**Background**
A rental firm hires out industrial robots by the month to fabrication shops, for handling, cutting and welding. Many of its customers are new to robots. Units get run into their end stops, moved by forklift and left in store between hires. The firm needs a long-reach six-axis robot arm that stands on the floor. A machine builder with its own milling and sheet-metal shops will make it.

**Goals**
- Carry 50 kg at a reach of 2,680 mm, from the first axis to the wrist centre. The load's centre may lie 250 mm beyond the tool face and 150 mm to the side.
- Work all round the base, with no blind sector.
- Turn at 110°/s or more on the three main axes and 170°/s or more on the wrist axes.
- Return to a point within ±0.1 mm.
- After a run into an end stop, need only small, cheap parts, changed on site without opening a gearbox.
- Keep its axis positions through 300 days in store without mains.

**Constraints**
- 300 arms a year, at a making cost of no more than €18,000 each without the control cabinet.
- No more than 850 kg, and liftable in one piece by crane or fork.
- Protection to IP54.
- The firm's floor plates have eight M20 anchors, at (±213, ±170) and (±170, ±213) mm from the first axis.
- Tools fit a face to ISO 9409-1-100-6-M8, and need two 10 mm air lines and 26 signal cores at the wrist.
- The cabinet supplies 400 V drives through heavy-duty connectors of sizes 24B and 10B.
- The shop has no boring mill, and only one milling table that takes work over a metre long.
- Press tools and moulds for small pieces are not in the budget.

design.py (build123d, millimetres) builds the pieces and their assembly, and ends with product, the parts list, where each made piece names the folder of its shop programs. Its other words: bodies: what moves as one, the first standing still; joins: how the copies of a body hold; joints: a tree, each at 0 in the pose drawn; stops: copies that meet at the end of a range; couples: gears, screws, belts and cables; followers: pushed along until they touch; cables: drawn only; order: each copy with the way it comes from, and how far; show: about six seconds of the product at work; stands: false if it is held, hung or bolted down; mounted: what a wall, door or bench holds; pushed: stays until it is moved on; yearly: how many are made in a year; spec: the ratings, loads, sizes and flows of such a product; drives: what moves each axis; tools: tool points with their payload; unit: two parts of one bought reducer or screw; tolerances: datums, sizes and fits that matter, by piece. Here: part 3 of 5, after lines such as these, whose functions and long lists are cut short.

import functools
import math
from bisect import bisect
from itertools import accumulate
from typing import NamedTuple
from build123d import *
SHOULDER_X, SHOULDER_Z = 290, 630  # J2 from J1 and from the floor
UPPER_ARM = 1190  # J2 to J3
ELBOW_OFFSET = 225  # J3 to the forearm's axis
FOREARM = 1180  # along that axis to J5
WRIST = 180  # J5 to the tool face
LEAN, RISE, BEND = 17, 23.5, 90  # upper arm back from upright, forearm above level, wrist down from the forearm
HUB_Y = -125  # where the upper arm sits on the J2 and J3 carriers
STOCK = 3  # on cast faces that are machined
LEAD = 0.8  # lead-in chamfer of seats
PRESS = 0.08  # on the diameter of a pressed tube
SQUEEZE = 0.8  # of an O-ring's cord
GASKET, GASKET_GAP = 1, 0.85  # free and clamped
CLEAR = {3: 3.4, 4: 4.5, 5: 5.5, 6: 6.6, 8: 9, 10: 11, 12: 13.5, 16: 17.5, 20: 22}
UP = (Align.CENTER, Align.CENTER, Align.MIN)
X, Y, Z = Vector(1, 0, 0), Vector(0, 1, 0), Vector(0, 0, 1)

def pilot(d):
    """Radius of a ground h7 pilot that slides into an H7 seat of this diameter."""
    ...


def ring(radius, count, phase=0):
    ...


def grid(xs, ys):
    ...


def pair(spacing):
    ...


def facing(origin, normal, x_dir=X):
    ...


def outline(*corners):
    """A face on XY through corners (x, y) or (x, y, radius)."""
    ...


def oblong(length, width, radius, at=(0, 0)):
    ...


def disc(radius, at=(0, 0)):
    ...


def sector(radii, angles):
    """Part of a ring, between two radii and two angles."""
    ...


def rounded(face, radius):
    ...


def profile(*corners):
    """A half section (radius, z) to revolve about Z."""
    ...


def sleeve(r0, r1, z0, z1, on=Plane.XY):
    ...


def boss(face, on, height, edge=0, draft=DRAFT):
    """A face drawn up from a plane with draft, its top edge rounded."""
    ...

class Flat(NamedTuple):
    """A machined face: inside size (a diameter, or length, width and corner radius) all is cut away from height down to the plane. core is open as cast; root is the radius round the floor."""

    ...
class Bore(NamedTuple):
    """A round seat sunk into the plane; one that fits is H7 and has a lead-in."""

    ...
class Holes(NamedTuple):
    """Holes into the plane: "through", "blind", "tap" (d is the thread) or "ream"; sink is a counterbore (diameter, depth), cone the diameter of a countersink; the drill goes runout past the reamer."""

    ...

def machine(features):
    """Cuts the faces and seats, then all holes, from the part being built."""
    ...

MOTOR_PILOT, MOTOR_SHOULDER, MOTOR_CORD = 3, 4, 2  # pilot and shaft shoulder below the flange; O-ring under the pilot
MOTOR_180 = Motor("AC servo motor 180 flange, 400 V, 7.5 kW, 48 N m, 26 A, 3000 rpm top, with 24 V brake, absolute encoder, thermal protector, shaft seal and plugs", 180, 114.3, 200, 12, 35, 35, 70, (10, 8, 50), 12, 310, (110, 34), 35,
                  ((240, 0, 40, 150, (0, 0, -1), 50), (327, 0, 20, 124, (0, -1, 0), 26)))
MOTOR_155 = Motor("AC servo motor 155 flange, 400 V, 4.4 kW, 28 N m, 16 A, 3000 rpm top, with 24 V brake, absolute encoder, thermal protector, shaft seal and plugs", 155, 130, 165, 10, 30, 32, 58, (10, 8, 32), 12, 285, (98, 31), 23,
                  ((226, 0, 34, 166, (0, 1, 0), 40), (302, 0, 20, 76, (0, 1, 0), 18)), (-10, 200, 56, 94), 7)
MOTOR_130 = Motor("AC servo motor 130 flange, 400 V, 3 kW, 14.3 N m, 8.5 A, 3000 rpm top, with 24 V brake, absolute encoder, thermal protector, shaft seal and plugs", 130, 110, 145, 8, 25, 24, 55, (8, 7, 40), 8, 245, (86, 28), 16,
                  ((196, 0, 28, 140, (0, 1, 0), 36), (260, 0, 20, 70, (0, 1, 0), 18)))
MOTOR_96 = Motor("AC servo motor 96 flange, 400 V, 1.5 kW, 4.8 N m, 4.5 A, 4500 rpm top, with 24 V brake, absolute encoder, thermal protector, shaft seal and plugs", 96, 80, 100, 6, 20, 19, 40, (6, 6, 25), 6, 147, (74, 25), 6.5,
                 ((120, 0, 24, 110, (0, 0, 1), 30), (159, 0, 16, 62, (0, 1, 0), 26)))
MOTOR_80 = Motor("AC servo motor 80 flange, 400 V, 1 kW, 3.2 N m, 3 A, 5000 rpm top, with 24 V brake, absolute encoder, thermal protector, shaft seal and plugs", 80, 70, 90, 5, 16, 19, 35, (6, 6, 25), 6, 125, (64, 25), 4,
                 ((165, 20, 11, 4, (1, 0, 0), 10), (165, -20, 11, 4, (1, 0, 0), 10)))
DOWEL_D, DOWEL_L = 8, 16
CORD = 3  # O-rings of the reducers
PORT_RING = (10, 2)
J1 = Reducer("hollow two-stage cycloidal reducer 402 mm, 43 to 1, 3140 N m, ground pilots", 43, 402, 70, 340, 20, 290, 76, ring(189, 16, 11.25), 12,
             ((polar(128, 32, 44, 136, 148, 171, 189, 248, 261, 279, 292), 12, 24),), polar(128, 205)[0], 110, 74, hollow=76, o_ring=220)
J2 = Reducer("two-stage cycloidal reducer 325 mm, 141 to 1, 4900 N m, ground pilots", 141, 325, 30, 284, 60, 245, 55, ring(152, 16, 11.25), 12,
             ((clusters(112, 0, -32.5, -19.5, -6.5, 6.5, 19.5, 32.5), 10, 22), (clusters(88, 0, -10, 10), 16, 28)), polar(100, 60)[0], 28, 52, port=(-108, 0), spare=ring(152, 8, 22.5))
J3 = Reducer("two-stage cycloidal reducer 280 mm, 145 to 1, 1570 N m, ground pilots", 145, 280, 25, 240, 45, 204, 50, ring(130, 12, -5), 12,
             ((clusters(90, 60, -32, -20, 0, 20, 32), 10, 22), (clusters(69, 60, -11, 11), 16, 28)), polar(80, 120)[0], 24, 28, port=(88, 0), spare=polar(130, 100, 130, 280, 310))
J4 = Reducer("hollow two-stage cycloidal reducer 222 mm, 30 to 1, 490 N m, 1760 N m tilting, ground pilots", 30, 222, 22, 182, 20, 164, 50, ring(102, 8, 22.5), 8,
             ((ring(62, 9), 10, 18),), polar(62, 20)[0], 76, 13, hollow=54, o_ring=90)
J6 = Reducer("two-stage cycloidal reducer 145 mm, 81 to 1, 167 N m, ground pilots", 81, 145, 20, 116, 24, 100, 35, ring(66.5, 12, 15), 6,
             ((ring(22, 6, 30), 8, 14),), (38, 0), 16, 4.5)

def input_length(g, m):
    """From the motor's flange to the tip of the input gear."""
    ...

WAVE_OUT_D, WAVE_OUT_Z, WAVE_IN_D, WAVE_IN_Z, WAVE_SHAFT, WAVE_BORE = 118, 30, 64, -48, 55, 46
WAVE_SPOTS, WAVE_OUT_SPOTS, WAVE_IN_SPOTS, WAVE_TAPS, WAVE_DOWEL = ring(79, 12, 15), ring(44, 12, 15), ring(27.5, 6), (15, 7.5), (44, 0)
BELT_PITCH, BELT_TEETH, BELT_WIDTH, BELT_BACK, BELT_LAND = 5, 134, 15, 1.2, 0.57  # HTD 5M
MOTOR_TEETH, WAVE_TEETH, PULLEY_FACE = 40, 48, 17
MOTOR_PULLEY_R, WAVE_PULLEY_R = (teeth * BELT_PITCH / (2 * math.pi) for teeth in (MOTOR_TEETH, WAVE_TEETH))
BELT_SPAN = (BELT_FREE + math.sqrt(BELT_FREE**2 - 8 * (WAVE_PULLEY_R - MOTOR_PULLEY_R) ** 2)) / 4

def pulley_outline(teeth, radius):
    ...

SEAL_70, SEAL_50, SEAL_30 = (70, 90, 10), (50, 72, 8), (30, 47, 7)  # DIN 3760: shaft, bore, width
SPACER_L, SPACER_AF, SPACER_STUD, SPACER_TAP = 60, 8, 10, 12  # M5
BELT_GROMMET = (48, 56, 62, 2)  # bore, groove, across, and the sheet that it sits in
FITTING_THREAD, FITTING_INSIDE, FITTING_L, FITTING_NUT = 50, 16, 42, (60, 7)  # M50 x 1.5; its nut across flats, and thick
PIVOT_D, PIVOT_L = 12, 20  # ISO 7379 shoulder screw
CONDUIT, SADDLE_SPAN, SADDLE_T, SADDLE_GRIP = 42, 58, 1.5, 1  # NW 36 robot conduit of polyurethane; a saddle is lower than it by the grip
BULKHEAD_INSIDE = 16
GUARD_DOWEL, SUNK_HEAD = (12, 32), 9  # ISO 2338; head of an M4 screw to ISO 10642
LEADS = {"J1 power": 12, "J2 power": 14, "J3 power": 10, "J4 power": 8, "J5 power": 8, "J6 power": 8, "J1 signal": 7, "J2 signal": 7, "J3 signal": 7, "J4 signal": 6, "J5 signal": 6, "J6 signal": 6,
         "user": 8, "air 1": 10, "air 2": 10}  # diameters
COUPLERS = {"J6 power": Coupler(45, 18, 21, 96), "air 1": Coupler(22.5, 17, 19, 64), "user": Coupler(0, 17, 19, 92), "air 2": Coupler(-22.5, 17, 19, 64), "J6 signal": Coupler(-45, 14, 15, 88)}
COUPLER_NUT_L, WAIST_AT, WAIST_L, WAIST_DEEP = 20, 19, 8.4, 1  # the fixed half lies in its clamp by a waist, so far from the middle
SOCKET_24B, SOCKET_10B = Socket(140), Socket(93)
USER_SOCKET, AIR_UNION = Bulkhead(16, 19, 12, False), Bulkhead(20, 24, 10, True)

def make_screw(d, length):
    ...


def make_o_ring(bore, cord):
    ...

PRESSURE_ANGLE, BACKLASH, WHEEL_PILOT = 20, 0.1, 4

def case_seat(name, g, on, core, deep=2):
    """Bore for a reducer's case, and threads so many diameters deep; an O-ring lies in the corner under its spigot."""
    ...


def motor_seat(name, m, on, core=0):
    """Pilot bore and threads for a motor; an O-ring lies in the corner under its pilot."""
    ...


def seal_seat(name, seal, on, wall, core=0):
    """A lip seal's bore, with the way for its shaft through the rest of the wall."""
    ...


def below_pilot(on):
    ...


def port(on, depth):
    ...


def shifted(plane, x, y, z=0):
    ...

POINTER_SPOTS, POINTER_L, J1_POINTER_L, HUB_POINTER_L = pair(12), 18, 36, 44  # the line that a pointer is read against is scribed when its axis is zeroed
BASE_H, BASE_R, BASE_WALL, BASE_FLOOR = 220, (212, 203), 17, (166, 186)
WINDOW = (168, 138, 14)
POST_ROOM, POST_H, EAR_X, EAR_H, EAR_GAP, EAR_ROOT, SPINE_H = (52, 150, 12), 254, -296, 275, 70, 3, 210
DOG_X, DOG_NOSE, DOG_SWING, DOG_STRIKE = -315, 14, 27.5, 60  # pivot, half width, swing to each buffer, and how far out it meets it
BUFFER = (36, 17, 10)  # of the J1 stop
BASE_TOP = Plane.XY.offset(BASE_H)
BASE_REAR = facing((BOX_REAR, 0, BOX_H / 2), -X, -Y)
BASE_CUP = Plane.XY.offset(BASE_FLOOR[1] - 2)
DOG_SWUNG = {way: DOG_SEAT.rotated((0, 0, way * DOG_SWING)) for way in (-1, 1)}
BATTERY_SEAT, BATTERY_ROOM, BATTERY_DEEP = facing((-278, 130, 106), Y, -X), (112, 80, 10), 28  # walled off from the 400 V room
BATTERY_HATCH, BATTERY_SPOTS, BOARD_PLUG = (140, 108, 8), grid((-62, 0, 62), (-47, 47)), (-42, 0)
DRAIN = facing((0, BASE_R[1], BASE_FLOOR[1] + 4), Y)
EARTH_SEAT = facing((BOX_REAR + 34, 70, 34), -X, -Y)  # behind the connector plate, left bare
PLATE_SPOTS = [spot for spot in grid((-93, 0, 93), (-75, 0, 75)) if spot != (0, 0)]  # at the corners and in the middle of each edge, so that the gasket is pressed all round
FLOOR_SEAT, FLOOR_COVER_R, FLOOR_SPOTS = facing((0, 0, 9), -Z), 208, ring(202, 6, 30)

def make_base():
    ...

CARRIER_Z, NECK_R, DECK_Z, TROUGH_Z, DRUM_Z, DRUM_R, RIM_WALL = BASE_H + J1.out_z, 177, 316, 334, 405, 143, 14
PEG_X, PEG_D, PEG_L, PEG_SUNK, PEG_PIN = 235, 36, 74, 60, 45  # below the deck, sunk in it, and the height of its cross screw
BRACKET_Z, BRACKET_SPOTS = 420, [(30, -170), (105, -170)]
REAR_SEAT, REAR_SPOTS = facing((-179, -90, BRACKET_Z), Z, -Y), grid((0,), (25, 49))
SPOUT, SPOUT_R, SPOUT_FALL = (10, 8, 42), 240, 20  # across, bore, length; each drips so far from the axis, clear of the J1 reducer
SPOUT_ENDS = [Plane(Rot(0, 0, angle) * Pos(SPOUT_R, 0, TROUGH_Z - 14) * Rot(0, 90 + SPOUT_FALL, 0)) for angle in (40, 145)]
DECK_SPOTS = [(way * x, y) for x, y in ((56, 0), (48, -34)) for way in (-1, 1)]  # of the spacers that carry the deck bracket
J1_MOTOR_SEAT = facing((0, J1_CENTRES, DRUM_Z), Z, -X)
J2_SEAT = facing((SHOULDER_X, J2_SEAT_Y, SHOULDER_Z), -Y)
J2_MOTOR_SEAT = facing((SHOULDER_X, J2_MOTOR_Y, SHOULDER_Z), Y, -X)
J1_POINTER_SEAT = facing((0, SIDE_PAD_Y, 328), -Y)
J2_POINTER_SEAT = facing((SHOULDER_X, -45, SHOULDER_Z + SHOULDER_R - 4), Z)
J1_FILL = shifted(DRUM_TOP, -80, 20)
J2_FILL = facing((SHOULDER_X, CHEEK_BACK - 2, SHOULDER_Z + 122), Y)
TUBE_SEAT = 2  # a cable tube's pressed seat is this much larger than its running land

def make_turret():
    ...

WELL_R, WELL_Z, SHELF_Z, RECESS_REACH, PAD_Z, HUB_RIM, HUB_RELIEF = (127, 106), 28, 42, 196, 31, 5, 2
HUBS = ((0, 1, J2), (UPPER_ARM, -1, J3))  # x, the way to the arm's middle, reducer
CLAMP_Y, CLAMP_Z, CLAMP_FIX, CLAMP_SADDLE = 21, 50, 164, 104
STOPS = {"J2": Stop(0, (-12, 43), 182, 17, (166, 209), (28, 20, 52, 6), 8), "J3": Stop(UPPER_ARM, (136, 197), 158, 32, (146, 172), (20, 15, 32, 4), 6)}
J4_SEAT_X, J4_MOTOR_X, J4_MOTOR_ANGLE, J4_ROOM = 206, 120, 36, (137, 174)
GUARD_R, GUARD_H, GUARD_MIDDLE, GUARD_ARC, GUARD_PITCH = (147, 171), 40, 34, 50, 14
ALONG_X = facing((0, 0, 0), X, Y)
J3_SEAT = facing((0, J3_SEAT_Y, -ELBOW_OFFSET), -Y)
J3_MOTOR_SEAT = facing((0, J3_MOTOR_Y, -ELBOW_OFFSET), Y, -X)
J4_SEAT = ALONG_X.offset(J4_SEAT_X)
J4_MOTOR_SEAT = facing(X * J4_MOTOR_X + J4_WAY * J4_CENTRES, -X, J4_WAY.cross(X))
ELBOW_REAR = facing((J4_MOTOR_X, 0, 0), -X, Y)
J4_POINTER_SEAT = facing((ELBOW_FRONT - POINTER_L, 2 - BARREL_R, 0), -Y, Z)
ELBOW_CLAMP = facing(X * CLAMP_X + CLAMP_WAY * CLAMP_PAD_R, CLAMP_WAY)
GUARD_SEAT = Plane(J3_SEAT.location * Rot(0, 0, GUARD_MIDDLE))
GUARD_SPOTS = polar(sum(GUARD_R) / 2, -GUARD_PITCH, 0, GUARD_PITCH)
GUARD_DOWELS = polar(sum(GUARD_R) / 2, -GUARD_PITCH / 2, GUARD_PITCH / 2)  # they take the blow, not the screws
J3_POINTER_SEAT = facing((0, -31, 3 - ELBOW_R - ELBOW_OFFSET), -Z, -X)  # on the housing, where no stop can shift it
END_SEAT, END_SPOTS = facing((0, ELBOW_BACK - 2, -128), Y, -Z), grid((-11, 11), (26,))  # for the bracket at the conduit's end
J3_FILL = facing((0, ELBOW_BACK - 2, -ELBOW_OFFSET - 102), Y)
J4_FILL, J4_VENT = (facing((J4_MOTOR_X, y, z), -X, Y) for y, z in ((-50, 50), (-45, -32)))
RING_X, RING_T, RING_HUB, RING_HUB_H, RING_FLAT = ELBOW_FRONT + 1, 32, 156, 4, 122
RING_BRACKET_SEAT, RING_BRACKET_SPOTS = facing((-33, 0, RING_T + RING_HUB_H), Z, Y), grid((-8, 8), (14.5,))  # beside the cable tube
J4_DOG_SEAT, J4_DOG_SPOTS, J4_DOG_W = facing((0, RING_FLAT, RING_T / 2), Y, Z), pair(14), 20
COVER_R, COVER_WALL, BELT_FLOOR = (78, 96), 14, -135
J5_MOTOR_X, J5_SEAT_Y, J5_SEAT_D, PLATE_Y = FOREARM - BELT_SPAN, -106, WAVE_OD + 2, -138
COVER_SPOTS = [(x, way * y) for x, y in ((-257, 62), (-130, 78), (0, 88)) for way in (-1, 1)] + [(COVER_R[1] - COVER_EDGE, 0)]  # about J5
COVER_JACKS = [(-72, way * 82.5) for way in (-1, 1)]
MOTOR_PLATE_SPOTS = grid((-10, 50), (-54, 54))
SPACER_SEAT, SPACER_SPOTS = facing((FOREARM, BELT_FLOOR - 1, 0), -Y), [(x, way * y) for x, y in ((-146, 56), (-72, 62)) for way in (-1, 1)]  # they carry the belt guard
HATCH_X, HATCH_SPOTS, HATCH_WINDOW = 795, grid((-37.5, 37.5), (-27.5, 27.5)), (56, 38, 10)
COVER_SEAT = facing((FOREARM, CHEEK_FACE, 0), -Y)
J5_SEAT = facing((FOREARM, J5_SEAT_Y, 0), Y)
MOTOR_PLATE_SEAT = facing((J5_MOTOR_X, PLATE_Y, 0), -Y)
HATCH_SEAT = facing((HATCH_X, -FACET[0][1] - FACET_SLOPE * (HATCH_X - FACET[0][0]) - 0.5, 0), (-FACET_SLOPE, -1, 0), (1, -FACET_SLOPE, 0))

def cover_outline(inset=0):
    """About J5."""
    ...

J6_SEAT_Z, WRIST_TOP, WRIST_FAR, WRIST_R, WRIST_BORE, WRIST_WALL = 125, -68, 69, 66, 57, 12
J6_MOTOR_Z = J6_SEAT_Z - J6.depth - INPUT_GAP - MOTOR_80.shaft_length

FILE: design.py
J5_OUT_Y = J5_SEAT_Y + WAVE_OUT_Z
LID_SPOTS = ring(61.5, 6, 30)
CAP_SPOTS = [spot for spot in LID_SPOTS if abs(spot[0]) > 1]
J5_TUBE = (44, 38)
J6_SEAT = Plane.XY.offset(J6_SEAT_Z)
J6_MOTOR_SEAT = facing((0, 0, J6_MOTOR_Z), -Z, -Y)
CAP_SEAT = facing((0, 0, WRIST_TOP), -Z, -X)
LID_SEAT = facing((0, WRIST_FAR, 0), Y, Z)
WRIST_HUB = facing((0, J5_OUT_Y - 3, 0), -Y)
WRIST_INSIDE = facing((0, J5_OUT_Y + WRIST_WALL, 0), Y)
J5_TUBE_SEAT = WRIST_INSIDE.offset(2)
J5_POINTER_SEAT = facing((0, -J6.od / 2 - 0.5, 113), -Y)
J6_FILL, J6_VENT = (facing(way * (J6.od / 2 - 2.5) + Z * 89, way, Z) for way in (Y, -X))
WRIST_FEATURES = {
    "J6 face": Flat(J6_SEAT, J6.od + 10, core=100),
    **case_seat("J6", J6, J6_SEAT, 100, 3),
    "cap face": Flat(CAP_SEAT, 2 * WRIST_R + 6, core=100),
    "cap threads": Holes(CAP_SEAT, CAP_SPOTS, 4, 10, "tap"),
    "J6 motor face": Flat(J6_MOTOR_SEAT, 110),
    **motor_seat("J6", MOTOR_80, J6_MOTOR_SEAT),
    **seal_seat("J6", SEAL_30, below_pilot(J6_MOTOR_SEAT), 11),
    "hub face": Flat(WRIST_HUB, 2 * WRIST_R + 8),
    "J5 pilot": Bore(WRIST_HUB, WAVE_OUT_D, 3),
    "J5 dowel": Holes(WRIST_HUB.offset(-3), [WAVE_DOWEL], DOWEL_D, DOWEL_L / 2 + 0.5, "ream", runout=1),
    "tube seat": Bore(WRIST_HUB.offset(-3), J5_TUBE[0] + 1, WRIST_WALL + 3),
    "pointer seat": Flat(J5_POINTER_SEAT, (40, 30, 10)),
    "pointer threads": Holes(J5_POINTER_SEAT, POINTER_SPOTS, 4, 8, "tap"),
    "lid face": Flat(LID_SEAT, 2 * WRIST_R + 6, STOCK + 2, 100),
    "lid threads": Holes(LID_SEAT, LID_SPOTS, 4, 10, "tap"),
    "J5 screws": Holes(J5_TUBE_SEAT, WAVE_OUT_SPOTS, CLEAR[6], WRIST_WALL + 2, sink=(14, 2)),
    "J6 fill seat": Flat(J6_FILL, 20),
    "J6 fill": port(J6_FILL, 20),
    "J6 vent seat": Flat(J6_VENT, 20),
    "J6 vent": port(J6_VENT, 20),
}


@functools.cache
def wrist_skin():
    top, end = WRIST_TOP - STOCK, J6_SEAT_Z + STOCK
    with BuildPart() as skin:
        revolve(profile((0, top), (WRIST_R, top), (WRIST_R, 50, 60), (J6.od / 2, 82, 60), (J6.od / 2, end), (0, end)), Axis.Z)
        add(sleeve(0, WRIST_R + 1, J5_OUT_Y - 3 - STOCK, WRIST_FAR + STOCK, facing((0, 0, 0), Y)))
        add(boss(oblong(28, 16, 4), J5_POINTER_SEAT.offset(-8), 8 + STOCK, draft=8))
    return skin.part


@functools.cache
def wrist_rooms():
    """The motor's room, open to cap and lid, and the reducer's."""
    with BuildPart() as motor:
        revolve(profile((0, WRIST_TOP - STOCK), (WRIST_BORE, WRIST_TOP - STOCK), (WRIST_BORE, J6_MOTOR_Z - STOCK, 2), (0, J6_MOTOR_Z - STOCK)), Axis.Z)
        add(sleeve(0, WRIST_BORE - 5, J5_TUBE_SEAT.origin.Y, WRIST_FAR + STOCK, facing((0, 0, 0), Y)))
    with BuildPart() as reducer:
        revolve(profile((0, J6_MOTOR_Z + 22), (J6.spigot / 2 - 5, J6_MOTOR_Z + 22, 8), (J6.spigot / 2 - STOCK, J6_SEAT_Z + STOCK), (0, J6_SEAT_Z + STOCK)), Axis.Z)
    return motor.part, reducer.part


def make_wrist_body():
    with BuildPart() as wrist:
        add(wrist_skin())
        add(wrist_rooms(), mode=Mode.SUBTRACT)
        machine(WRIST_FEATURES)
    return wrist.part


# ---------------------------------------------------------------- cap over the J6 motor, with the user's outlets on its far side
CAP_H, CAP_W, CAP_Y, CAP_FLANGE, CAP_WALL = 80, 98, (-63, 50), 7, 4.5
CAP_PANEL = (44, 48, 1)  # on its near side: wide, high and proud
CAP_LID_T, CAP_LID_SPOTS = 3, [(way * x, y) for x, y in ((32, -46), (39, 38)) for way in (-1, 1)]  # plugs and clamp are reached under the lid
CAP_LEDGE, CAP_COMB_SPAN = facing((0, -18, 29), Z), 72  # the clamp's seat
CAP_OUTLETS, OUTLET_SPOTS = facing((0, CAP_Y[1] - STOCK, 52), Y), [(-20, -13), (0, 10), (20, -13)]  # air, user socket, air
CAP_FEATURES = {
    "gasket face": Flat(facing((0, 0, 0), -Z), 2 * WRIST_R + 8, core=60),
    "screw holes": Holes(Plane.XY.offset(CAP_FLANGE), CAP_SPOTS, CLEAR[4], CAP_FLANGE),
    "outlet face": Flat(shifted(CAP_OUTLETS, 0, -6), (112, 68, 10)),
    "air threads": Holes(CAP_OUTLETS, OUTLET_SPOTS[::2], AIR_UNION.thread, 9, "tap", fine=1),
    "socket thread": Holes(CAP_OUTLETS, OUTLET_SPOTS[1:2], USER_SOCKET.thread, 9, "tap", fine=1),
    "lid face": Flat(facing((0, sum(CAP_Y) / 2, CAP_H), Z), (CAP_W + 12, CAP_Y[1] - CAP_Y[0] + 12, 10)),
    "lid threads": Holes(Plane.XY.offset(CAP_H), CAP_LID_SPOTS, 4, 10, "tap"),
    **{f"ledge {k}": Flat(shifted(CAP_LEDGE, *spot), 14) for k, spot in enumerate(pair(CAP_COMB_SPAN), 1)},
    "clamp threads": Holes(CAP_LEDGE, pair(CAP_COMB_SPAN), 4, 11, "tap"),
}
CAP_LID_FEATURES = {"screw holes": Holes(Plane.XY.offset(CAP_LID_T), CAP_LID_SPOTS, CLEAR[4], CAP_LID_T, cone=SUNK_HEAD)}


def cap_outline(inset=0, far=0):
    side, near, back = CAP_W / 2 - inset, CAP_Y[0] + inset, CAP_Y[1] - inset - far
    return outline((-side, near, 40 - inset), (side, near, 40 - inset), (side, back, 15 - inset), (-side, back, 15 - inset))


def cap_skin():
    with BuildPart() as skin:
        add(boss(disc(WRIST_R + 1), Plane.XY.offset(-STOCK), CAP_FLANGE + STOCK, 1.5))
        add(boss(cap_outline(), Plane.XY.offset(-STOCK), CAP_H + 2 * STOCK, draft=1))
        wide, high, proud = CAP_PANEL
        add(boss(oblong(wide, 14, 5, (0, CAP_Y[0] - proud + 7)), Plane.XY.offset(-STOCK), high + STOCK, 1, 1))
    return skin.part


def cap_room():
    with BuildPart() as room:
        add(boss(cap_outline(CAP_WALL, 4), Plane.XY.offset(-STOCK), CAP_H + 2 * STOCK, draft=1))
        add([boss(disc(6, spot), Plane.XY.offset(CAP_H - 16), 16 + STOCK, draft=0) for spot in CAP_LID_SPOTS], mode=Mode.SUBTRACT)
        add([boss(oblong(16, 11, 5, (math.copysign(abs(x) + 2.5, x), 0)), CAP_LEDGE.offset(-17), 17 + STOCK, draft=0) for x, _ in pair(CAP_COMB_SPAN)], mode=Mode.SUBTRACT)
    return room.part


def make_motor_cap():
    with BuildPart() as cap:
        add(cap_skin())
        add(cap_room(), mode=Mode.SUBTRACT)
        machine(CAP_FEATURES)
    return cap.part


# ---------------------------------------------------------------- turned pieces
FLANGE_D, FLANGE_T, FLANGE_PILOT, FLANGE_PILOT_DEEP, FLANGE_PCD = 150, 25, 63, 6, 100  # pilot, threads and dowel to ISO 9409-1-100-6-M8
FLANGE_RIM, FLANGE_STEP = 125, 14  # the standard's rim, for tools that centre on the outside; it begins in front of the zero pointer
FLANGE_RECESS = J6_SEAT_Z + J6.out_z - WRIST + FLANGE_T
FLANGE_BORE = 22

FLANGE_PROFILE = [(FLANGE_BORE / 2, FLANGE_RECESS), (J6.out_d / 2, FLANGE_RECESS), (J6.out_d / 2, LEAD), (J6.out_d / 2 + LEAD, 0), (FLANGE_D / 2 - 1, 0), (FLANGE_D / 2, 1), (FLANGE_D / 2, FLANGE_STEP - 1), (FLANGE_D / 2 - 1, FLANGE_STEP),
                  (pilot(FLANGE_RIM), FLANGE_STEP), (pilot(FLANGE_RIM), FLANGE_T - 1), (pilot(FLANGE_RIM) - 1, FLANGE_T),
                  (FLANGE_PILOT / 2 + LEAD, FLANGE_T), (FLANGE_PILOT / 2, FLANGE_T - LEAD), (FLANGE_PILOT / 2, FLANGE_T - FLANGE_PILOT_DEEP), (FLANGE_BORE / 2, FLANGE_T - FLANGE_PILOT_DEEP)]
FLANGE_SINK = 8
J6_POINTER_SEAT = facing((0, 1.5 - FLANGE_D / 2, 7), -Y)
FLANGE_FEATURES = {
    "carrier screws": Holes(Plane.XY.offset(FLANGE_T - FLANGE_PILOT_DEEP), J6.taps[0][0], CLEAR[8], FLANGE_T - FLANGE_PILOT_DEEP - FLANGE_RECESS, sink=(14, FLANGE_SINK)),
    "tool threads": Holes(Plane.XY.offset(FLANGE_T), ring(FLANGE_PCD / 2, 6, 30), 8, 12, "tap"),
    "tool dowel": Holes(Plane.XY.offset(FLANGE_T), [(-FLANGE_PCD / 2, 0)], 8, 10, "ream"),
    "carrier dowel": Holes(facing((0, 0, FLANGE_RECESS), -Z), [J6.dowel], DOWEL_D, DOWEL_L / 2 + 1, "ream"),
    "pointer seat": Flat(shifted(J6_POINTER_SEAT, 0, 5), (50, 50, 10), 2),
    "pointer threads": Holes(J6_POINTER_SEAT, POINTER_SPOTS, 4, 8, "tap"),
}
PEG_PROFILE = [(0, -PEG_SUNK), (PEG_D / 2 - 1.5, -PEG_SUNK), (pilot(PEG_D), 1.5 - PEG_SUNK), (pilot(PEG_D), PEG_L - 1.5), (PEG_D / 2 - 1.5, PEG_L), (0, PEG_L)]
PEG_FEATURES = {"cross thread": Holes(facing((0, -PEG_D / 2, -PEG_PIN), -Y), [(0, 0)], 8, 21, "tap")}
WAVE_PULLEY_HUB, WAVE_PULLEY_PILOT = 5, 3
WAVE_PULLEY_L = WAVE_PULLEY_HUB + PULLEY_FACE
WAVE_PULLEY_PROFILE = [(WAVE_BORE / 2, WAVE_PULLEY_PILOT), (WAVE_IN_D / 2, WAVE_PULLEY_PILOT), (WAVE_IN_D / 2, 0.5), (WAVE_IN_D / 2 + 0.5, 0), (35, 0), (35, WAVE_PULLEY_HUB), (WAVE_PULLEY_R - BELT_LAND, WAVE_PULLEY_HUB),
                       (WAVE_PULLEY_R - BELT_LAND, WAVE_PULLEY_L), (WAVE_BORE / 2, WAVE_PULLEY_L)]
WAVE_PULLEY_FEATURES = {"screw holes": Holes(Plane.XY.offset(WAVE_PULLEY_L), WAVE_IN_SPOTS, CLEAR[4], WAVE_PULLEY_L - WAVE_PULLEY_PILOT)}
TUBE_COLLAR, COLLAR_WIDER = 14, 6


def tube_profile(land, bore, seat, seat_length, length, collar=TUBE_COLLAR):
    """A cable tube: its collar sits on z = 0, the pressed seat and the seal's land hang below."""
    r, tight, inner, outer = land / 2, (seat + PRESS) / 2, bore / 2, (seat + COLLAR_WIDER) / 2
    return [(inner, 1 - length), (inner + 1, -length), (r - 1, -length), (r, 3 - length), (r, -seat_length - 2), (tight, -seat_length), (tight, 0), (outer, 0), (outer, collar - 0.5), (outer - 0.5, collar), (inner + 2, collar), (inner, collar - 2)]


J1_TUBE_PROFILE = tube_profile(SEAL_70[0], 60, SEAL_70[0] + TUBE_SEAT, 16, DRUM_Z - BASE_FLOOR[0] + 2)
J4_TUBE_PROFILE = tube_profile(SEAL_50[0], 42, SEAL_50[0] + TUBE_SEAT, 26, RING_X + RING_T + RING_HUB_H - J4_MOTOR_X + 6)
J5_TUBE_PROFILE = tube_profile(*J5_TUBE, J5_TUBE[0] + 1, 12, 116, 3)
J1_COLLAR, J4_COLLAR = (seal[0] + TUBE_SEAT + COLLAR_WIDER for seal in (SEAL_70, SEAL_50))


def make_tool_flange():
    with BuildPart() as flange:
        revolve(profile(*FLANGE_PROFILE), Axis.Z)
        machine(FLANGE_FEATURES)
    return flange.part


def make_stop_peg():
    """Unhardened, in a bored seat."""
    with BuildPart() as peg:
        revolve(profile(*PEG_PROFILE), Axis.Z)
        machine(PEG_FEATURES)
    return peg.part


def make_j5_pulley():
    with BuildPart() as pulley:
        revolve(profile(*WAVE_PULLEY_PROFILE), Axis.Z)
        extrude(pulley_outline(WAVE_TEETH, WAVE_PULLEY_R), WAVE_PULLEY_L, dir=Z, mode=Mode.INTERSECT)
        machine(WAVE_PULLEY_FEATURES)
    return pulley.part


def make_drain_spout():
    with BuildPart() as spout:
        with BuildSketch():
            Circle(SPOUT[0] / 2)
            Circle(SPOUT[1] / 2, mode=Mode.SUBTRACT)
        extrude(amount=SPOUT[2])
    return spout.part


def make_j1_cable_tube():
    with BuildPart() as tube:
        revolve(profile(*J1_TUBE_PROFILE), Axis.Z)
    return tube.part


def make_j4_cable_tube():
    with BuildPart() as tube:
        revolve(profile(*J4_TUBE_PROFILE), Axis.Z)
    return tube.part


def make_j5_cable_tube():
    with BuildPart() as tube:
        revolve(profile(*J5_TUBE_PROFILE), Axis.Z)
    return tube.part


# ---------------------------------------------------------------- stops
DOG_T, DOG_HUB, DOG_REACH = 19.8, 20, 95
DOG_FEATURES = {"pivot hole": Holes(Plane.XY.offset(DOG_T), [(0, 0)], PIVOT_D + 0.1, DOG_T)}
J4_DOG, J4_DOG_NOSE, J4_DOG_STEP = (30, J4_DOG_W, 20), 14, 12
J4_DOG_FEATURES = {"screw holes": Holes(Plane.XY.offset(J4_DOG[2]), J4_DOG_SPOTS, CLEAR[6], J4_DOG[2], sink=(11, 8)),
                   "relief": Flat(facing((-J4_DOG[0] / 2 - 15, 0, J4_DOG_STEP), -Z), (30, 44, 9.5), J4_DOG_STEP)}
GUARD_FEATURES = {"screw holes": Holes(Plane.XY.offset(GUARD_H), GUARD_SPOTS, CLEAR[10], GUARD_H, sink=(17.5, 11)),
                  "dowel holes": Holes(facing((0, 0, 0), -Z), GUARD_DOWELS, GUARD_DOWEL[0], GUARD_DOWEL[1] / 2 + 1, "ream")}


def dog_outline():
    with BuildSketch() as dog:
        Circle(DOG_HUB)
        with Locations((DOG_REACH / 2 - DOG_NOSE / 2, 0)):
            SlotOverall(DOG_REACH + DOG_NOSE, 2 * DOG_NOSE)
        fillet(dog.vertices().filter_by_position(Axis.X, DOG_HUB / 2, DOG_HUB - 1), 10)
    return dog.face()


def make_stop_dog():
    """Swings aside before the peg, so that J1 reaches half a turn each way."""
    with BuildPart() as dog:
        extrude(dog_outline(), DOG_T, dir=Z)
        machine(DOG_FEATURES)
    return dog.part


def make_j4_stop():
    with BuildPart() as stop:
        with Locations((-J4_DOG_NOSE / 2, 0, 0)):
            Box(J4_DOG[0] + J4_DOG_NOSE, *J4_DOG[1:], align=UP)
        machine(J4_DOG_FEATURES)
    return stop.part


def guard_outline():
    return rounded(sector(GUARD_R, (-GUARD_ARC / 2, GUARD_ARC / 2)), 2)


def make_elbow_guard():
    with BuildPart() as guard:
        extrude(guard_outline(), GUARD_H, dir=Z)
        machine(GUARD_FEATURES)
    return guard.part


def crush_cup(stop):
    across, bore, length, floor = stop.cup
    with BuildPart() as cup:
        revolve(profile(*cup_profile(stop)), Axis.Z)
        machine({"bore": Holes(Plane.XY.offset(length), [(0, 0)], CLEAR[stop.screw], length, sink=(bore, length - floor))})
    return cup.part


def cup_profile(stop):
    r, length = stop.cup[0] / 2, stop.cup[2]
    return [(0, 0), (r - 0.5, 0), (r, 0.5), (r, length - 0.5), (r - 0.5, length), (0, length)]


def make_j2_crush_cup():
    return crush_cup(STOPS["J2"])


def make_j3_crush_cup():
    return crush_cup(STOPS["J3"])


def buffer_blank():
    return oblong(*BUFFER[:2], 2)


@functools.cache
def make_stop_buffer():
    with BuildPart() as buffer:
        extrude(buffer_blank(), BUFFER[2], dir=Z)
    return buffer.part


# ---------------------------------------------------------------- plates and gaskets
PLATE_T, PLATE_SIZE = 4, (204, 166, 8)
SOCKETS, USER_INLET, AIR_INLETS = {SOCKET_24B: (-58, 0), SOCKET_10B: (12, 0)}, (66, 0), [(66, -42), (66, 42)]
BOARD_SIZE, BOARD_T, BOARD_SPOTS, BOARD_HOLE = (106, 74, 8), 1.6, grid((-47, 47), (-30, 30)), 3.2
CELLS, HOLDER_SPOTS, HOLDER_HOLE = grid((8,), (-27, -9, 9, 27)), [(23.2, -6), (-23.2, 6)], 2.6  # middles of the AA cell holders, and the fixing holes of each
ANGLE_T, ANGLE_W = 4, 30  # the small brackets
HARNESS_SEAT, HARNESS_SPOTS = facing((-8, 0, 0), -Z, -Y), grid((-22, 22), (19,))  # of the one behind the connector plate, between the sockets
STANDOFF_D, STANDOFF_L, STANDOFF_TAP, STANDOFF_HEAD = 4.2, 10, 4, (4.8, 0.9)
CONNECTOR_PLATE_FEATURES = {
    "socket threads": Holes(Plane.XY.offset(PLATE_T), [(x + b, y + a) for size, (x, y) in SOCKETS.items() for a, b in size.spots], 4, PLATE_T + 2, "tap"),
    "user socket thread": Holes(Plane.XY.offset(PLATE_T), [USER_INLET], USER_SOCKET.thread, PLATE_T + 2, "tap", fine=1),
    "air threads": Holes(Plane.XY.offset(PLATE_T), AIR_INLETS, AIR_UNION.thread, PLATE_T + 2, "tap", fine=1),
    "bracket threads": Holes(HARNESS_SEAT, HARNESS_SPOTS, 6, PLATE_T + 2, "tap"),
}
BATTERY_HATCH_FEATURES = {"standoff holes": Holes(Plane.XY.offset(PLATE_T), BOARD_SPOTS, STANDOFF_D, PLATE_T)}
MOTOR_PLATE_T, MOTOR_PLATE_SLOT = 6, 5
MOTOR_PLATE_FEATURES = {"motor threads": Holes(Plane.XY.offset(MOTOR_PLATE_T), MOTOR_80.spots, MOTOR_80.screw, MOTOR_PLATE_T + 2, "tap")}
HATCH, HATCH_T, LID_T, POINTER_T, FLOOR_COVER_T = (90, 70, 8), 3, 4, 4, 2
CLAMP_T, CLAMP_PLATE_X, ELBOW_PLATE_T = 6, (90, 184), 3
CLAMP_PLATE_FEATURES = {"saddle threads": Holes(Plane.XY.offset(CLAMP_T), grid((CLAMP_SADDLE,), (-SADDLE_SPAN / 2, SADDLE_SPAN / 2)), 6, CLAMP_T + 2, "tap")}
BRACKET_L, BRACKET_H, BRACKET_Y, BRACKET_FOOT, BRACKET_BEND, BRACKET_SADDLES, CONDUIT_Z = 135, 85, -203, 46, 6, (23, 114), 468
BRACKET_FACE = facing((0, BRACKET_Y, CONDUIT_Z), -Y)
BRACKET_FEATURES = {"saddle threads": Holes(BRACKET_FACE, grid(BRACKET_SADDLES, (-SADDLE_SPAN / 2, SADDLE_SPAN / 2)), 6, CLAMP_T + 2, "tap")}


def pierced(face, spots, d, *windows):
    return Face(face.outer_wire(), [disc(d / 2, spot).outer_wire() for spot in spots] + [window.outer_wire() for window in windows])


def connector_plate_blank():
    return pierced(oblong(*PLATE_SIZE), PLATE_SPOTS, CLEAR[5], *(oblong(*size.cutout[::-1], 2, at) for size, at in SOCKETS.items()))


def motor_plate_blank():
    slots = [oblong(CLEAR[5] + MOTOR_PLATE_SLOT, CLEAR[5], 2.7, spot) for spot in MOTOR_PLATE_SPOTS]  # they set the belt's tension
    return pierced(outline((-43, -42, 4), (-17, -62, 14), (62, -62, 8), (62, 62, 8), (-17, 62, 14), (-43, 42, 4)), [(0, 0)], MOTOR_80.pilot + 0.2, *slots)


def hatch_blank():
    return pierced(oblong(*HATCH), HATCH_SPOTS, CLEAR[5])


def battery_hatch_blank():
    return pierced(oblong(*BATTERY_HATCH), BATTERY_SPOTS, CLEAR[5])


def battery_gasket_blank():
    return pierced(oblong(*BATTERY_HATCH), BATTERY_SPOTS, CLEAR[5], oblong(*BATTERY_ROOM))


def lid_blank():
    return pierced(disc(WRIST_R + 1), LID_SPOTS, CLEAR[4])


def floor_cover_blank():
    return pierced(disc(FLOOR_COVER_R), FLOOR_SPOTS, CLEAR[5])


def floor_gasket_blank():
    return pierced(disc(FLOOR_COVER_R), FLOOR_SPOTS, CLEAR[5], disc(BASE_R[0] - BASE_WALL))


def clamp_plate_blank():
    return pierced(oblong(CLAMP_PLATE_X[1] - CLAMP_PLATE_X[0], SADDLE_SPAN + 18, 8, (sum(CLAMP_PLATE_X) / 2, 0)), grid((CLAMP_FIX,), (-SADDLE_SPAN / 2, SADDLE_SPAN / 2)), CLEAR[6])


def elbow_plate_blank():
    return pierced(oblong(SADDLE_SPAN + 18, 48, 5), pair(SADDLE_SPAN), CLEAR[6])


def pointer_blank(length):
    return pierced(outline((-12, 6, 2), (-12, -5, 2), (0, -length - 1, 1), (12, -5, 2), (12, 6, 2)), POINTER_SPOTS, CLEAR[4])


def cap_lid_blank():
    return cap_outline(1.5)


def cap_gasket_blank():
    return pierced(cap_outline(1.5), CAP_LID_SPOTS, CLEAR[4], (cap_outline(CAP_WALL + 2, 4) - [disc(6, spot) for spot in CAP_LID_SPOTS]).face())


def cover_gasket_blank():
    return pierced(cover_outline(0.5), COVER_SPOTS + COVER_JACKS, CLEAR[5], cover_outline(COVER_WALL + 0.5))


def wrist_gasket_blank():
    return pierced(disc(WRIST_R + 1), LID_SPOTS, CLEAR[4], disc(WRIST_BORE - 1))


def hatch_gasket_blank():
    return pierced(oblong(*HATCH), HATCH_SPOTS, CLEAR[5], oblong(*HATCH_WINDOW))


def base_gasket_blank():
    return pierced(oblong(*PLATE_SIZE), PLATE_SPOTS, CLEAR[5], oblong(*WINDOW))


def plate(blank, thickness, features={}):
    with BuildPart() as part:
        extrude(blank, thickness, dir=Z)
        machine(features)
    return part.part


def make_connector_plate():
    return plate(connector_plate_blank(), PLATE_T, CONNECTOR_PLATE_FEATURES)


def make_motor_plate():
    return plate(motor_plate_blank(), MOTOR_PLATE_T, MOTOR_PLATE_FEATURES)


def make_forearm_hatch():
    return plate(hatch_blank(), HATCH_T)


def make_battery_hatch():
    return plate(battery_hatch_blank(), PLATE_T, BATTERY_HATCH_FEATURES)


def make_battery_gasket():
    return plate(battery_gasket_blank(), GASKET)


def make_wrist_lid():
    return plate(lid_blank(), LID_T)


def make_cap_lid():
    return plate(cap_lid_blank(), CAP_LID_T, CAP_LID_FEATURES)


def make_cap_gasket():
    return plate(cap_gasket_blank(), GASKET)


def make_floor_cover():
    return plate(floor_cover_blank(), FLOOR_COVER_T)


def make_floor_gasket():
    return plate(floor_gasket_blank(), GASKET)


def make_clamp_plate():
    return plate(clamp_plate_blank(), CLAMP_T, CLAMP_PLATE_FEATURES)


def make_elbow_plate():
    return plate(elbow_plate_blank(), ELBOW_PLATE_T)


def make_zero_pointer():
    return plate(pointer_blank(POINTER_L), POINTER_T)


def make_j1_pointer():
    return plate(pointer_blank(J1_POINTER_L), POINTER_T)


def make_hub_pointer():
    return plate(pointer_blank(HUB_POINTER_L), POINTER_T)


def make_cover_gasket():
    return plate(cover_gasket_blank(), GASKET)


def make_wrist_gasket():
    return plate(wrist_gasket_blank(), GASKET)


def make_hatch_gasket():
    return plate(hatch_gasket_blank(), GASKET)


def make_base_gasket():
    return plate(base_gasket_blank(), GASKET)


def make_battery_board():
    return plate(pierced(oblong(*BOARD_SIZE), BOARD_SPOTS, BOARD_HOLE, *(disc(HOLDER_HOLE / 2, (x + a, y + b)) for x, y in CELLS for a, b in HOLDER_SPOTS)), BOARD_T)


def make_conduit_bracket():
    y, z, t = BRACKET_Y, BRACKET_Z, CLAMP_T
    with BuildPart() as bracket:
        extrude(Plane.YZ * outline((y, z, BRACKET_BEND + t), (y + BRACKET_FOOT, z), (y + BRACKET_FOOT, z + t), (y + t, z + t, BRACKET_BEND), (y + t, z + BRACKET_H), (y, z + BRACKET_H)), BRACKET_L)
        machine({**BRACKET_FEATURES, "foot": Holes(Plane.XY.offset(z + t), BRACKET_SPOTS, CLEAR[8], t)})
    return bracket.part


# ---------------------------------------------------------------- what holds the harness but for the rear bracket
COMB_T, COMB_STACK, COMB_WEB = 8, 26, 3  # a clamp's half is so thick; both halves under a screw's head; between two leads
LEAD_GRIP, WAIST_PLAY, TUBE_PLAY = 0.6, 0.3, 0.5  # how much two halves squeeze a lead's sheath; the play of a coupler, and of an air tube that they only guide
HARNESS_REACH, SIGNAL_REACH, DECK_REACH, RING_REACH, WRIST_COMB_SPAN = 140, 130, 24, 90, 118  # from each bracket's foot to its clamp
BELT_GUARD_T, BELT_GUARD_REAR, BELT_GUARD_LIP = BELT_GROMMET[3], 42, (72, 38)  # it begins so far behind the J5 motor's axis, with a lip so wide and high
COUPLER_COMB, LEAD_COMB, BELT_GUARD_J5 = 57, 143, BELT_GUARD_REAR + BELT_SPAN  # from the lip
BELT_GUARD_SPOTS = [(z, BELT_GUARD_J5 + x) for x, z in SPACER_SPOTS]
FITTING_SPOT, REAR_SADDLE_Z = (-13, 86), 58
DECK_T, DECK_SEAT, DECK_FITTING = 2, facing((0, 20, DRUM_Z + SPACER_L), Z, -X), (0, 36)


class Comb(NamedTuple):
    """A clamp of two like halves for a row of leads. seats gives each lead's place along x and its seat's diameter; the leads run along z."""

    seats: dict
    span: float
    high: int = 13

    @property
    def end(self):
        return COMB_STACK - self.high

    @property
    def features(self):
        return {"screw holes": Holes(facing((0, self.end, COMB_T / 2), Y), pair(self.span), CLEAR[4], self.end)}

    def blank(self):
        out, step = self.span / 2 + 5, self.span / 2 - 5
        side = [(out, 0), (out, self.end, 1), *[(step, self.end), (step, self.high, 1)] * (self.high > self.end)]
        with BuildSketch(mode=Mode.PRIVATE) as half:
            add(outline(*side, *((-x, *rest) for x, *rest in side[::-1])))
            add([disc(d / 2, (x, 0)) for x, d in self.seats.values()], mode=Mode.SUBTRACT)
        return half.face()


def row(*names):
    """A clamp with a seat of its own for each of these leads."""
    ends = list(accumulate(LEADS[name] + COMB_WEB for name in names))
    return Comb({name: (end - (ends[-1] + LEADS[name] + COMB_WEB) / 2, LEADS[name] - LEAD_GRIP) for name, end in zip(names, ends)}, ends[-1] + 8)


COMBS = {  # each hollow axis twists its leads between two of them, or between one and the conduit's fitting
    "Harness clamp": row("J3 power", "J4 power", "J2 power", "J1 power", "J6 power", "J5 power"),
    "Signal clamp": row("J1 signal", "J6 signal", "J5 signal", "air 1", "J4 signal", "user", "air 2", "J3 signal", "J2 signal"),
    "Deck clamp": row("J1 signal", "J1 power", "J2 power", "J2 signal"),
    "Ring clamp": row("J6 power", "air 1", "J5 power", "J5 signal", "user", "J6 signal", "air 2"),
    "Coupler clamp": Comb({name: (c.place, c.body - 2 * WAIST_DEEP + WAIST_PLAY) for name, c in COUPLERS.items()}, WRIST_COMB_SPAN, 16),
    "Lead clamp": Comb({name: (c.place, LEADS[name] + (TUBE_PLAY if "air" in name else -LEAD_GRIP)) for name, c in COUPLERS.items()}, WRIST_COMB_SPAN, 16),
    "Cap clamp": Comb({name: (x, LEADS[name] - LEAD_GRIP) for name, x in (("J6 power", -20), ("user", 0), ("J6 signal", 20))}, CAP_COMB_SPAN)}


class Bent(NamedTuple):
    """Sheet with one square bend of this width along x, its inner radius one thickness. The foot lies on z = 0 toward +y and the leg stands on y = 0; both outlines begin where the bend ends."""

    t: float
    width: float
    foot: Face
    leg: Face
    features: dict = {}


def tongue(t, width, *corners):
    """An outline that leaves a bend."""
    return outline((-width / 2, 2 * t), (width / 2, 2 * t), *corners)


def strap(t, width, length):
    return tongue(t, width, (width / 2, length, 4), (-width / 2, length, 4))


def bent(sheet):
    t = sheet.t
    with BuildPart() as part:
        extrude(Plane.YZ * Pos(2 * t, 2 * t) * sector((t, 2 * t), (180, 270)), sheet.width / 2, both=True)
        extrude(sheet.foot, t, dir=Z)
        extrude(Plane.XZ * sheet.leg, t, dir=Y)
        machine(sheet.features)
    return part.part


def angle_foot():
    return pierced(strap(ANGLE_T, ANGLE_W, 60), REAR_SPOTS, CLEAR[6])


REAR_SADDLE = facing((0, 0, REAR_SADDLE_Z), -Y, Z)


def rear_bracket():
    return Bent(ANGLE_T, ANGLE_W, angle_foot(), strap(ANGLE_T, ANGLE_W, REAR_SADDLE_Z + SADDLE_SPAN / 2 + 9), {"saddle threads": Holes(REAR_SADDLE, pair(SADDLE_SPAN), 6, ANGLE_T + 2, "tap")})


def shelf(t, width, reach, clamp, longer=0):
    """A leg that widens to carry a clamp."""
    side = [(width / 2, reach - 50, 10), (COMBS[clamp].span / 2 + 7, reach - 12, 5), (COMBS[clamp].span / 2 + 7, reach + longer + 9, 5)]
    return tongue(t, width, *side, *((-x, y, r) for x, y, r in side[::-1]))


def clamp_threads(t, reach, clamp):
    return Holes(facing((0, 0, reach), -Y), pair(COMBS[clamp].span), 4, t + 2, "tap")


def harness_bracket():
    """The power leads are clamped on one side of its leg, all others on the other; the clamps are staggered, so that the screws of each end in the open."""
    t, width = ANGLE_T, 64
    features = {"foot": Holes(Plane.XY.offset(t), HARNESS_SPOTS, CLEAR[6], t), "power threads": clamp_threads(t, HARNESS_REACH, "Harness clamp"), "signal threads": clamp_threads(t, SIGNAL_REACH, "Signal clamp")}
    return Bent(t, width, strap(t, width, 28), shelf(t, width, SIGNAL_REACH, "Signal clamp", HARNESS_REACH - SIGNAL_REACH), features)


def deck_bracket():
    """It stands over the J1 tube, holds the conduit's fitting, and carries the clamp of the J1 and J2 leads on its lip."""
    t, width, side = DECK_T, COMBS["Deck clamp"].span + 14, [(64, 10, 6), (58, 70, 10)]
    spots = [(-x, DECK_SEAT.origin.Y - y) for x, y in DECK_SPOTS]
    deck = pierced(tongue(t, width, *side, *((-x, y, r) for x, y, r in side[::-1])), spots, CLEAR[5], disc(FITTING_THREAD / 2 + 0.25, DECK_FITTING))
    return Bent(t, width, deck, strap(t, width, DECK_REACH + 8), {"clamp threads": clamp_threads(t, DECK_REACH, "Deck clamp")})


def ring_bracket():
    t = ANGLE_T
    features = {"foot": Holes(Plane.XY.offset(t), RING_BRACKET_SPOTS, CLEAR[5], t), "clamp threads": clamp_threads(t, RING_REACH, "Ring clamp")}
    return Bent(t, ANGLE_W, strap(t, ANGLE_W, 21), shelf(t, ANGLE_W, RING_REACH, "Ring clamp"), features)


def end_bracket():
    (x, z), width, reach = FITTING_SPOT, 42, FITTING_THREAD / 2 + 10
    leg = tongue(ANGLE_T, width, (width / 2, z + reach, 20), (x - reach, z + reach, 20), (x - reach, z - 28, 20), (-width / 2, 30, 6))
    return Bent(ANGLE_T, width, pierced(strap(ANGLE_T, width, 36), END_SPOTS, CLEAR[6]), pierced(leg, [FITTING_SPOT], FITTING_THREAD + 0.5))


def belt_guard():
    """It parts the wrist's leads from the belt and both pulleys."""
    t, (width, lip) = BELT_GUARD_T, BELT_GUARD_LIP
    side = [(width / 2, 16, 6), (64, 48, 10), (68, BELT_GUARD_J5 - 60, 10), (36, BELT_GUARD_J5 + 40, 16)]
    deck = pierced(tongue(t, width, *side, *((-x, y, r) for x, y, r in side[::-1])), BELT_GUARD_SPOTS, CLEAR[5], disc(BELT_GROMMET[1] / 2, (0, BELT_GUARD_J5)))
    threads = Holes(Plane.XY.offset(t), grid((-WRIST_COMB_SPAN / 2, WRIST_COMB_SPAN / 2), (COUPLER_COMB, LEAD_COMB)), 4, t + 2, "tap")
    return Bent(t, width, deck, strap(t, width, lip), {"clamp threads": threads})


def make_rear_bracket():
    return bent(rear_bracket())


def make_harness_bracket():
    return bent(harness_bracket())


def make_end_bracket():
    return bent(end_bracket())


def make_belt_guard():
    return bent(belt_guard())


def make_deck_bracket():
    return bent(deck_bracket())


def make_ring_bracket():
    return bent(ring_bracket())


def clamp_half(name):
    return plate(COMBS[name].blank(), COMB_T, COMBS[name].features)


def make_harness_clamp():
    return clamp_half("Harness clamp")


def make_signal_clamp():
    return clamp_half("Signal clamp")


def make_deck_clamp():
    return clamp_half("Deck clamp")


def make_ring_clamp():
    return clamp_half("Ring clamp")


def make_coupler_clamp():
    return clamp_half("Coupler clamp")


def make_lead_clamp():
    return clamp_half("Lead clamp")


def make_cap_clamp():
    return clamp_half("Cap clamp")


# ---------------------------------------------------------------- frames of the links and of each axis's drive
SHOULDER = Vector(SHOULDER_X, 0, SHOULDER_Z)
ARM_WAY = Vector(-math.sin(math.radians(LEAN)), 0, math.cos(math.radians(LEAN)))
FLOOR, FLIP, HALF_TURN = Location(), Rot(180, 0, 0), Rot(0, 0, 180)
ARM = facing(SHOULDER + Y * HUB_Y, -Y, ARM_WAY).location
FORE = Pos(SHOULDER + ARM_WAY * UPPER_ARM) * Rot(0, -RISE, 0) * Pos(0, 0, ELBOW_OFFSET)
HAND = FORE * Pos(FOREARM, 0, 0) * Rot(0, 90 + BEND, 0)


def lift(z):
    return Pos(0, 0, z)


def over(frame, spots, z=0):
    return [frame * Pos(x, y, z) for x, y in spots]


def radial(frame, spot):
    """At the spot, with x pointing away from the frame's axis."""
    return frame * Pos(spot) * Rot(0, 0, math.degrees(math.atan2(spot[1], spot[0])))


def heads(frame, holes, z=0):
    """Where the screws of these holes bear: in their counterbores, or z above them."""
    return over(frame * holes.on.location, holes.spots, z - (holes.sink[1] if holes.sink else 0))


MOTOR = {1: MOTOR_155, 2: MOTOR_180, 3: MOTOR_130, 4: MOTOR_96, 5: MOTOR_80, 6: MOTOR_80}
REDUCER = {1: J1, 2: J2, 3: J3, 4: J4, 6: J6}
MOTOR_AT = {1: J1_MOTOR_SEAT.location, 2: J2_MOTOR_SEAT.location, 3: FORE * J3_MOTOR_SEAT.location, 4: FORE * J4_MOTOR_SEAT.location,
            5: FORE * facing(MOTOR_PLATE_SEAT.origin, Y, -X).location, 6: HAND * J6_MOTOR_SEAT.location}
ROTOR_AT = MOTOR_AT | {j: MOTOR_AT[j] * Rot(0, 0, -90) for j in (1, 4)}
HUB_AT = {j: ROTOR_AT[j] * lift(-MOTOR[j].shaft_length - 1) for j in (1, 4, 5)}  # outer end of a pinion or pulley
CASE_AT = {1: BASE_TOP.location, 2: J2_SEAT.location, 3: FORE * J3_SEAT.location, 4: FORE * J4_SEAT.location, 5: FORE * J5_SEAT.location, 6: HAND * J6_SEAT.location}
CARRIER_AT = {**CASE_AT, 2: ARM * lift(-J2.out_z), 3: ARM * Pos(UPPER_ARM, 0, -J3.out_z), 5: HAND * facing((0, J5_SEAT_Y, 0), Y).location}
OUTPUT_AT = {j: CARRIER_AT[j] * lift(g.out_z) for j, g in REDUCER.items()}
SUN_END, SUN_AT = {1: 132, 4: -48}, {1: CASE_AT[1] * Rot(0, 0, 90), 4: CASE_AT[4] * Rot(0, 0, J4_MOTOR_ANGLE)}
WHEEL_AT = {1: SUN_AT[1] * lift(SUN_END[1] - WHEEL_PILOT), 4: SUN_AT[4] * lift(SUN_END[4] + WHEEL_PILOT) * FLIP}
SEAL_AT = {j: MOTOR_AT[j] * below_pilot(Plane.XY).location * lift(-1) * FLIP for j in (2, 3, 6)} | {1: BASE_CUP.location * lift(-SEAL_70[2] - 1), 4: FORE * ELBOW_REAR.location * lift(-1) * FLIP}
PULLEY_AT = CASE_AT[5] * lift(WAVE_IN_Z + WAVE_PULLEY_PILOT) * FLIP
RING_AT = FORE * ALONG_X.offset(RING_X).location
FLANGE_AT = HAND * lift(WRIST - FLANGE_T)
PLATE_AT, COVER_AT, HATCH_AT, CAP_AT, LID_AT = (seat * lift(GASKET_GAP) for seat in (BASE_REAR.location, FORE * COVER_SEAT.location, FORE * HATCH_SEAT.location, HAND * CAP_SEAT.location, HAND * LID_SEAT.location))
FLOOR_COVER_AT = FLOOR_SEAT.location * lift(GASKET_GAP)
UNDER = lift(-(GASKET + GASKET_GAP) / 2)  # a gasket below its cover

PLATE_FACE = PLATE_AT * lift(PLATE_T)
BATTERY_AT = BATTERY_SEAT.location * lift(GASKET_GAP)
BOARD_FACE = BATTERY_AT * lift(PLATE_T + STANDOFF_HEAD[1] - STANDOFF_L) * FLIP
ON_GASKETS = PLATE_FACE * lift(GASKET_GAP)
SOCKET_AT = {size: ON_GASKETS * Pos(at) * Rot(0, 0, 90) for size, at in SOCKETS.items()}
OUTLET_AT = over(CAP_AT * CAP_OUTLETS.location, OUTLET_SPOTS, GASKET_GAP)
USER_AT, AIR_AT = [ON_GASKETS * Pos(USER_INLET), OUTLET_AT[1]], [*over(ON_GASKETS, AIR_INLETS), *OUTLET_AT[::2]]
HARNESS_BRACKET_AT, END_BRACKET_AT, RING_BRACKET_AT, GUARD_AT = PLATE_AT * HARNESS_SEAT.location, FORE * END_SEAT.location, RING_AT * RING_BRACKET_SEAT.location, FORE * GUARD_SEAT.location
USER_PLUG_AT = [at * lift(-BULKHEAD_INSIDE) * FLIP for at in USER_AT]
CAP_LID_AT = CAP_AT * lift(CAP_H + GASKET_GAP)
DECK_FITTING_AT = DECK_SEAT.location * Pos(*DECK_FITTING, DECK_T) * HALF_TURN
FITTING_AT = END_BRACKET_AT * facing((FITTING_SPOT[0], 0, FITTING_SPOT[1]), -Y, Z).location
BUFFER_AT = [swung.location * Pos(DOG_STRIKE, way * (DOG_NOSE + BUFFER[2]), EAR_ROOT + BUFFER[1] / 2) * Rot(90 * way, 0, 0) for way, swung in DOG_SWUNG.items()]
CUP_AT = {hub: [ARM * stop.seat(k).location for k in (0, 1)] for hub, stop in STOPS.items()}
SPOUT_AT = [end.offset(-SPOUT[2]).location for end in SPOUT_ENDS]
CLAMP_AT = [ARM * Pos(x, CLAMP_Y, CLAMP_Z) * Rot(0, 0, 90 - 90 * way) for x, way, _ in HUBS]
SADDLE_AT = [*(BRACKET_FACE.location * Pos(x, 0) * Rot(0, 0, 90) for x in BRACKET_SADDLES), *(at * Pos(CLAMP_SADDLE, 0, CLAMP_T) * Rot(0, 0, 90) for at in CLAMP_AT),
             REAR_SEAT.location * REAR_SADDLE.location, FORE * ELBOW_CLAMP.location * lift(ELBOW_PLATE_T)]
POINTER_AT = [J1_POINTER_SEAT.location, FORE * J4_POINTER_SEAT.location, HAND * J5_POINTER_SEAT.location, FLANGE_AT * J6_POINTER_SEAT.location, J2_POINTER_SEAT.location, FORE * J3_POINTER_SEAT.location]
PLUG_AT = [DRAIN.location, J1_FILL.location, J2_FILL.location, *(OUTPUT_AT[j] * Pos(*REDUCER[j].port, PAD_Z) for j in (2, 3)), FORE * J3_FILL.location, FORE * J4_FILL.location, FORE * J4_VENT.location,
           HAND * J6_FILL.location, HAND * J6_VENT.location]
SHAFT_END = {j: ROTOR_AT[j] * FLIP * lift(input_length(REDUCER[j], MOTOR[j])) for j in (2, 3, 6)}  # tip of an input gear
EARTH_AT = EARTH_SEAT.location
BELT_GUARD_SEAT = facing((J5_MOTOR_X - BELT_GUARD_REAR, SPACER_SEAT.origin.Y - SPACER_L - BELT_GUARD_T, 0), Y, Z)
BELT_GUARD_AT = FORE * BELT_GUARD_SEAT.location
COVER_RUN = BELT_GUARD_SEAT.origin.Y - COMBS["Lead clamp"].high  # where the wrist's leads pass over the belt guard
COMB_SEATS = {  # a clamp stands on y = 0 of its seat
    "Harness clamp": HARNESS_BRACKET_AT * Pos(0, ANGLE_T, HARNESS_REACH), "Signal clamp": HARNESS_BRACKET_AT * lift(SIGNAL_REACH) * HALF_TURN,
    "Deck clamp": DECK_SEAT.location * lift(DECK_REACH) * HALF_TURN, "Ring clamp": RING_BRACKET_AT * lift(RING_REACH) * HALF_TURN,
    **{name: BELT_GUARD_AT * Pos(0, run) * Rot(-90, 0, 0) for name, run in (("Coupler clamp", COUPLER_COMB), ("Lead clamp", LEAD_COMB))}, "Cap clamp": CAP_AT * CAP_LEDGE.location * HALF_TURN * Rot(90, 0, 0)}
COMB_AT = {name: seat * Pos(0, COMBS[name].high) for name, seat in COMB_SEATS.items()}
COMB_HALVES = {name: [at * half * lift(-COMB_T / 2) for half in (FLIP, FLOOR)] for name, at in COMB_AT.items()}  # lower and upper
COMB_SCREWS = {name: [at * Pos(x, COMBS[name].end) * Rot(-90, 0, 0) for x, _ in pair(COMBS[name].span)] for name, at in COMB_AT.items()}
COUPLER_AT = {name: COMB_AT["Coupler clamp"] * Pos(c.place, 0, WAIST_AT) for name, c in COUPLERS.items()}
CAP_LID_SCREW = (4, 12)
SCREWS = {  # thread and length; class 12.9, set with a thread locker that also seals; in and on aluminium torqued as class 8.8, on plastic only until it grips
    **{f"Motor {m.frame} screw": (m.screw, m.screw_length) for m in MOTOR.values()},
    "J1 case screw": (12, 90), "J1 gear screw": (6, 35), "Turret screw": (12, 130), "Peg screw": (8, 45), "Pointer screw": (4, 10), "Earth screw": (6, 10),
    "J2 case screw": (12, 50), "J2 shaft screw": (12, 50), "Hub screw M10": (10, 50), "Hub screw M16": (16, 55), "J3 case screw": (12, 45), "J3 shaft screw": (8, 40), "Guard screw": (10, 45),
    "J4 case screw": (8, 35), "J4 gear screw": (5, 25), "Shaft screw M6": (6, 16), "Ring screw": (10, 45), "J4 stop screw": (6, 20), "Forearm screw": (8, 35),
    "J5 case screw": (6, 30), "Pulley screw": (4, 25), "Motor plate screw": (5, 16), "Wrist screw": (6, 25), "J6 case screw": (6, 35), "J6 shaft screw": (6, 30), "Flange screw": (8, 16),
    "Cover screw": (5, 80), "Hatch screw": (5, 12), "Cap screw": (4, 16), "Lid screw": (4, 12), "Plate screw": (5, 12), "Floor screw": (5, 12), "Socket screw": (4, 10), "Board screw": (3, 5), "Battery hatch screw": (5, 12),
    "Bracket screw": (8, 20), "Clamp plate screw": (6, 16), "Saddle screw": (6, 8), "Elbow saddle screw": (6, 12), "Angle screw": (6, 16), "Harness screw": (6, 8), "Comb screw": (4, 30), "Belt guard screw": (5, 10),
    "Cap clamp screw": (4, 35), "Deck screw": (5, 10), "Ring bracket screw": (5, 12), "J2 cup screw": (8, 20), "J3 cup screw": (6, 12)}
O_RINGS = {  # bore and cord
    **{f"J{j} case O-ring": (g.spigot - 2 * CORD, CORD) for j, g in REDUCER.items()}, **{f"J{j} carrier O-ring": (REDUCER[j].o_ring, CORD) for j in (1, 4)},
    **{f"Motor {m.frame} O-ring": (round(m.pilot) - 2 * MOTOR_CORD, MOTOR_CORD) for m in MOTOR.values()}, "Port O-ring": PORT_RING}


def screw(name):
    return make_screw(*SCREWS[name])


def o_ring(name, under):
    """Squeezed below the face at z = 0 of under."""
    return under * lift(-SQUEEZE * O_RINGS[name][1] / 2) * make_o_ring(*O_RINGS[name])


if __name__ == "__main__":
    assembly = Compound(children=[
        # castings and the other made pieces
        FLOOR * make_base(),  # Base-1
        FLOOR * make_turret(),  # Turret-1
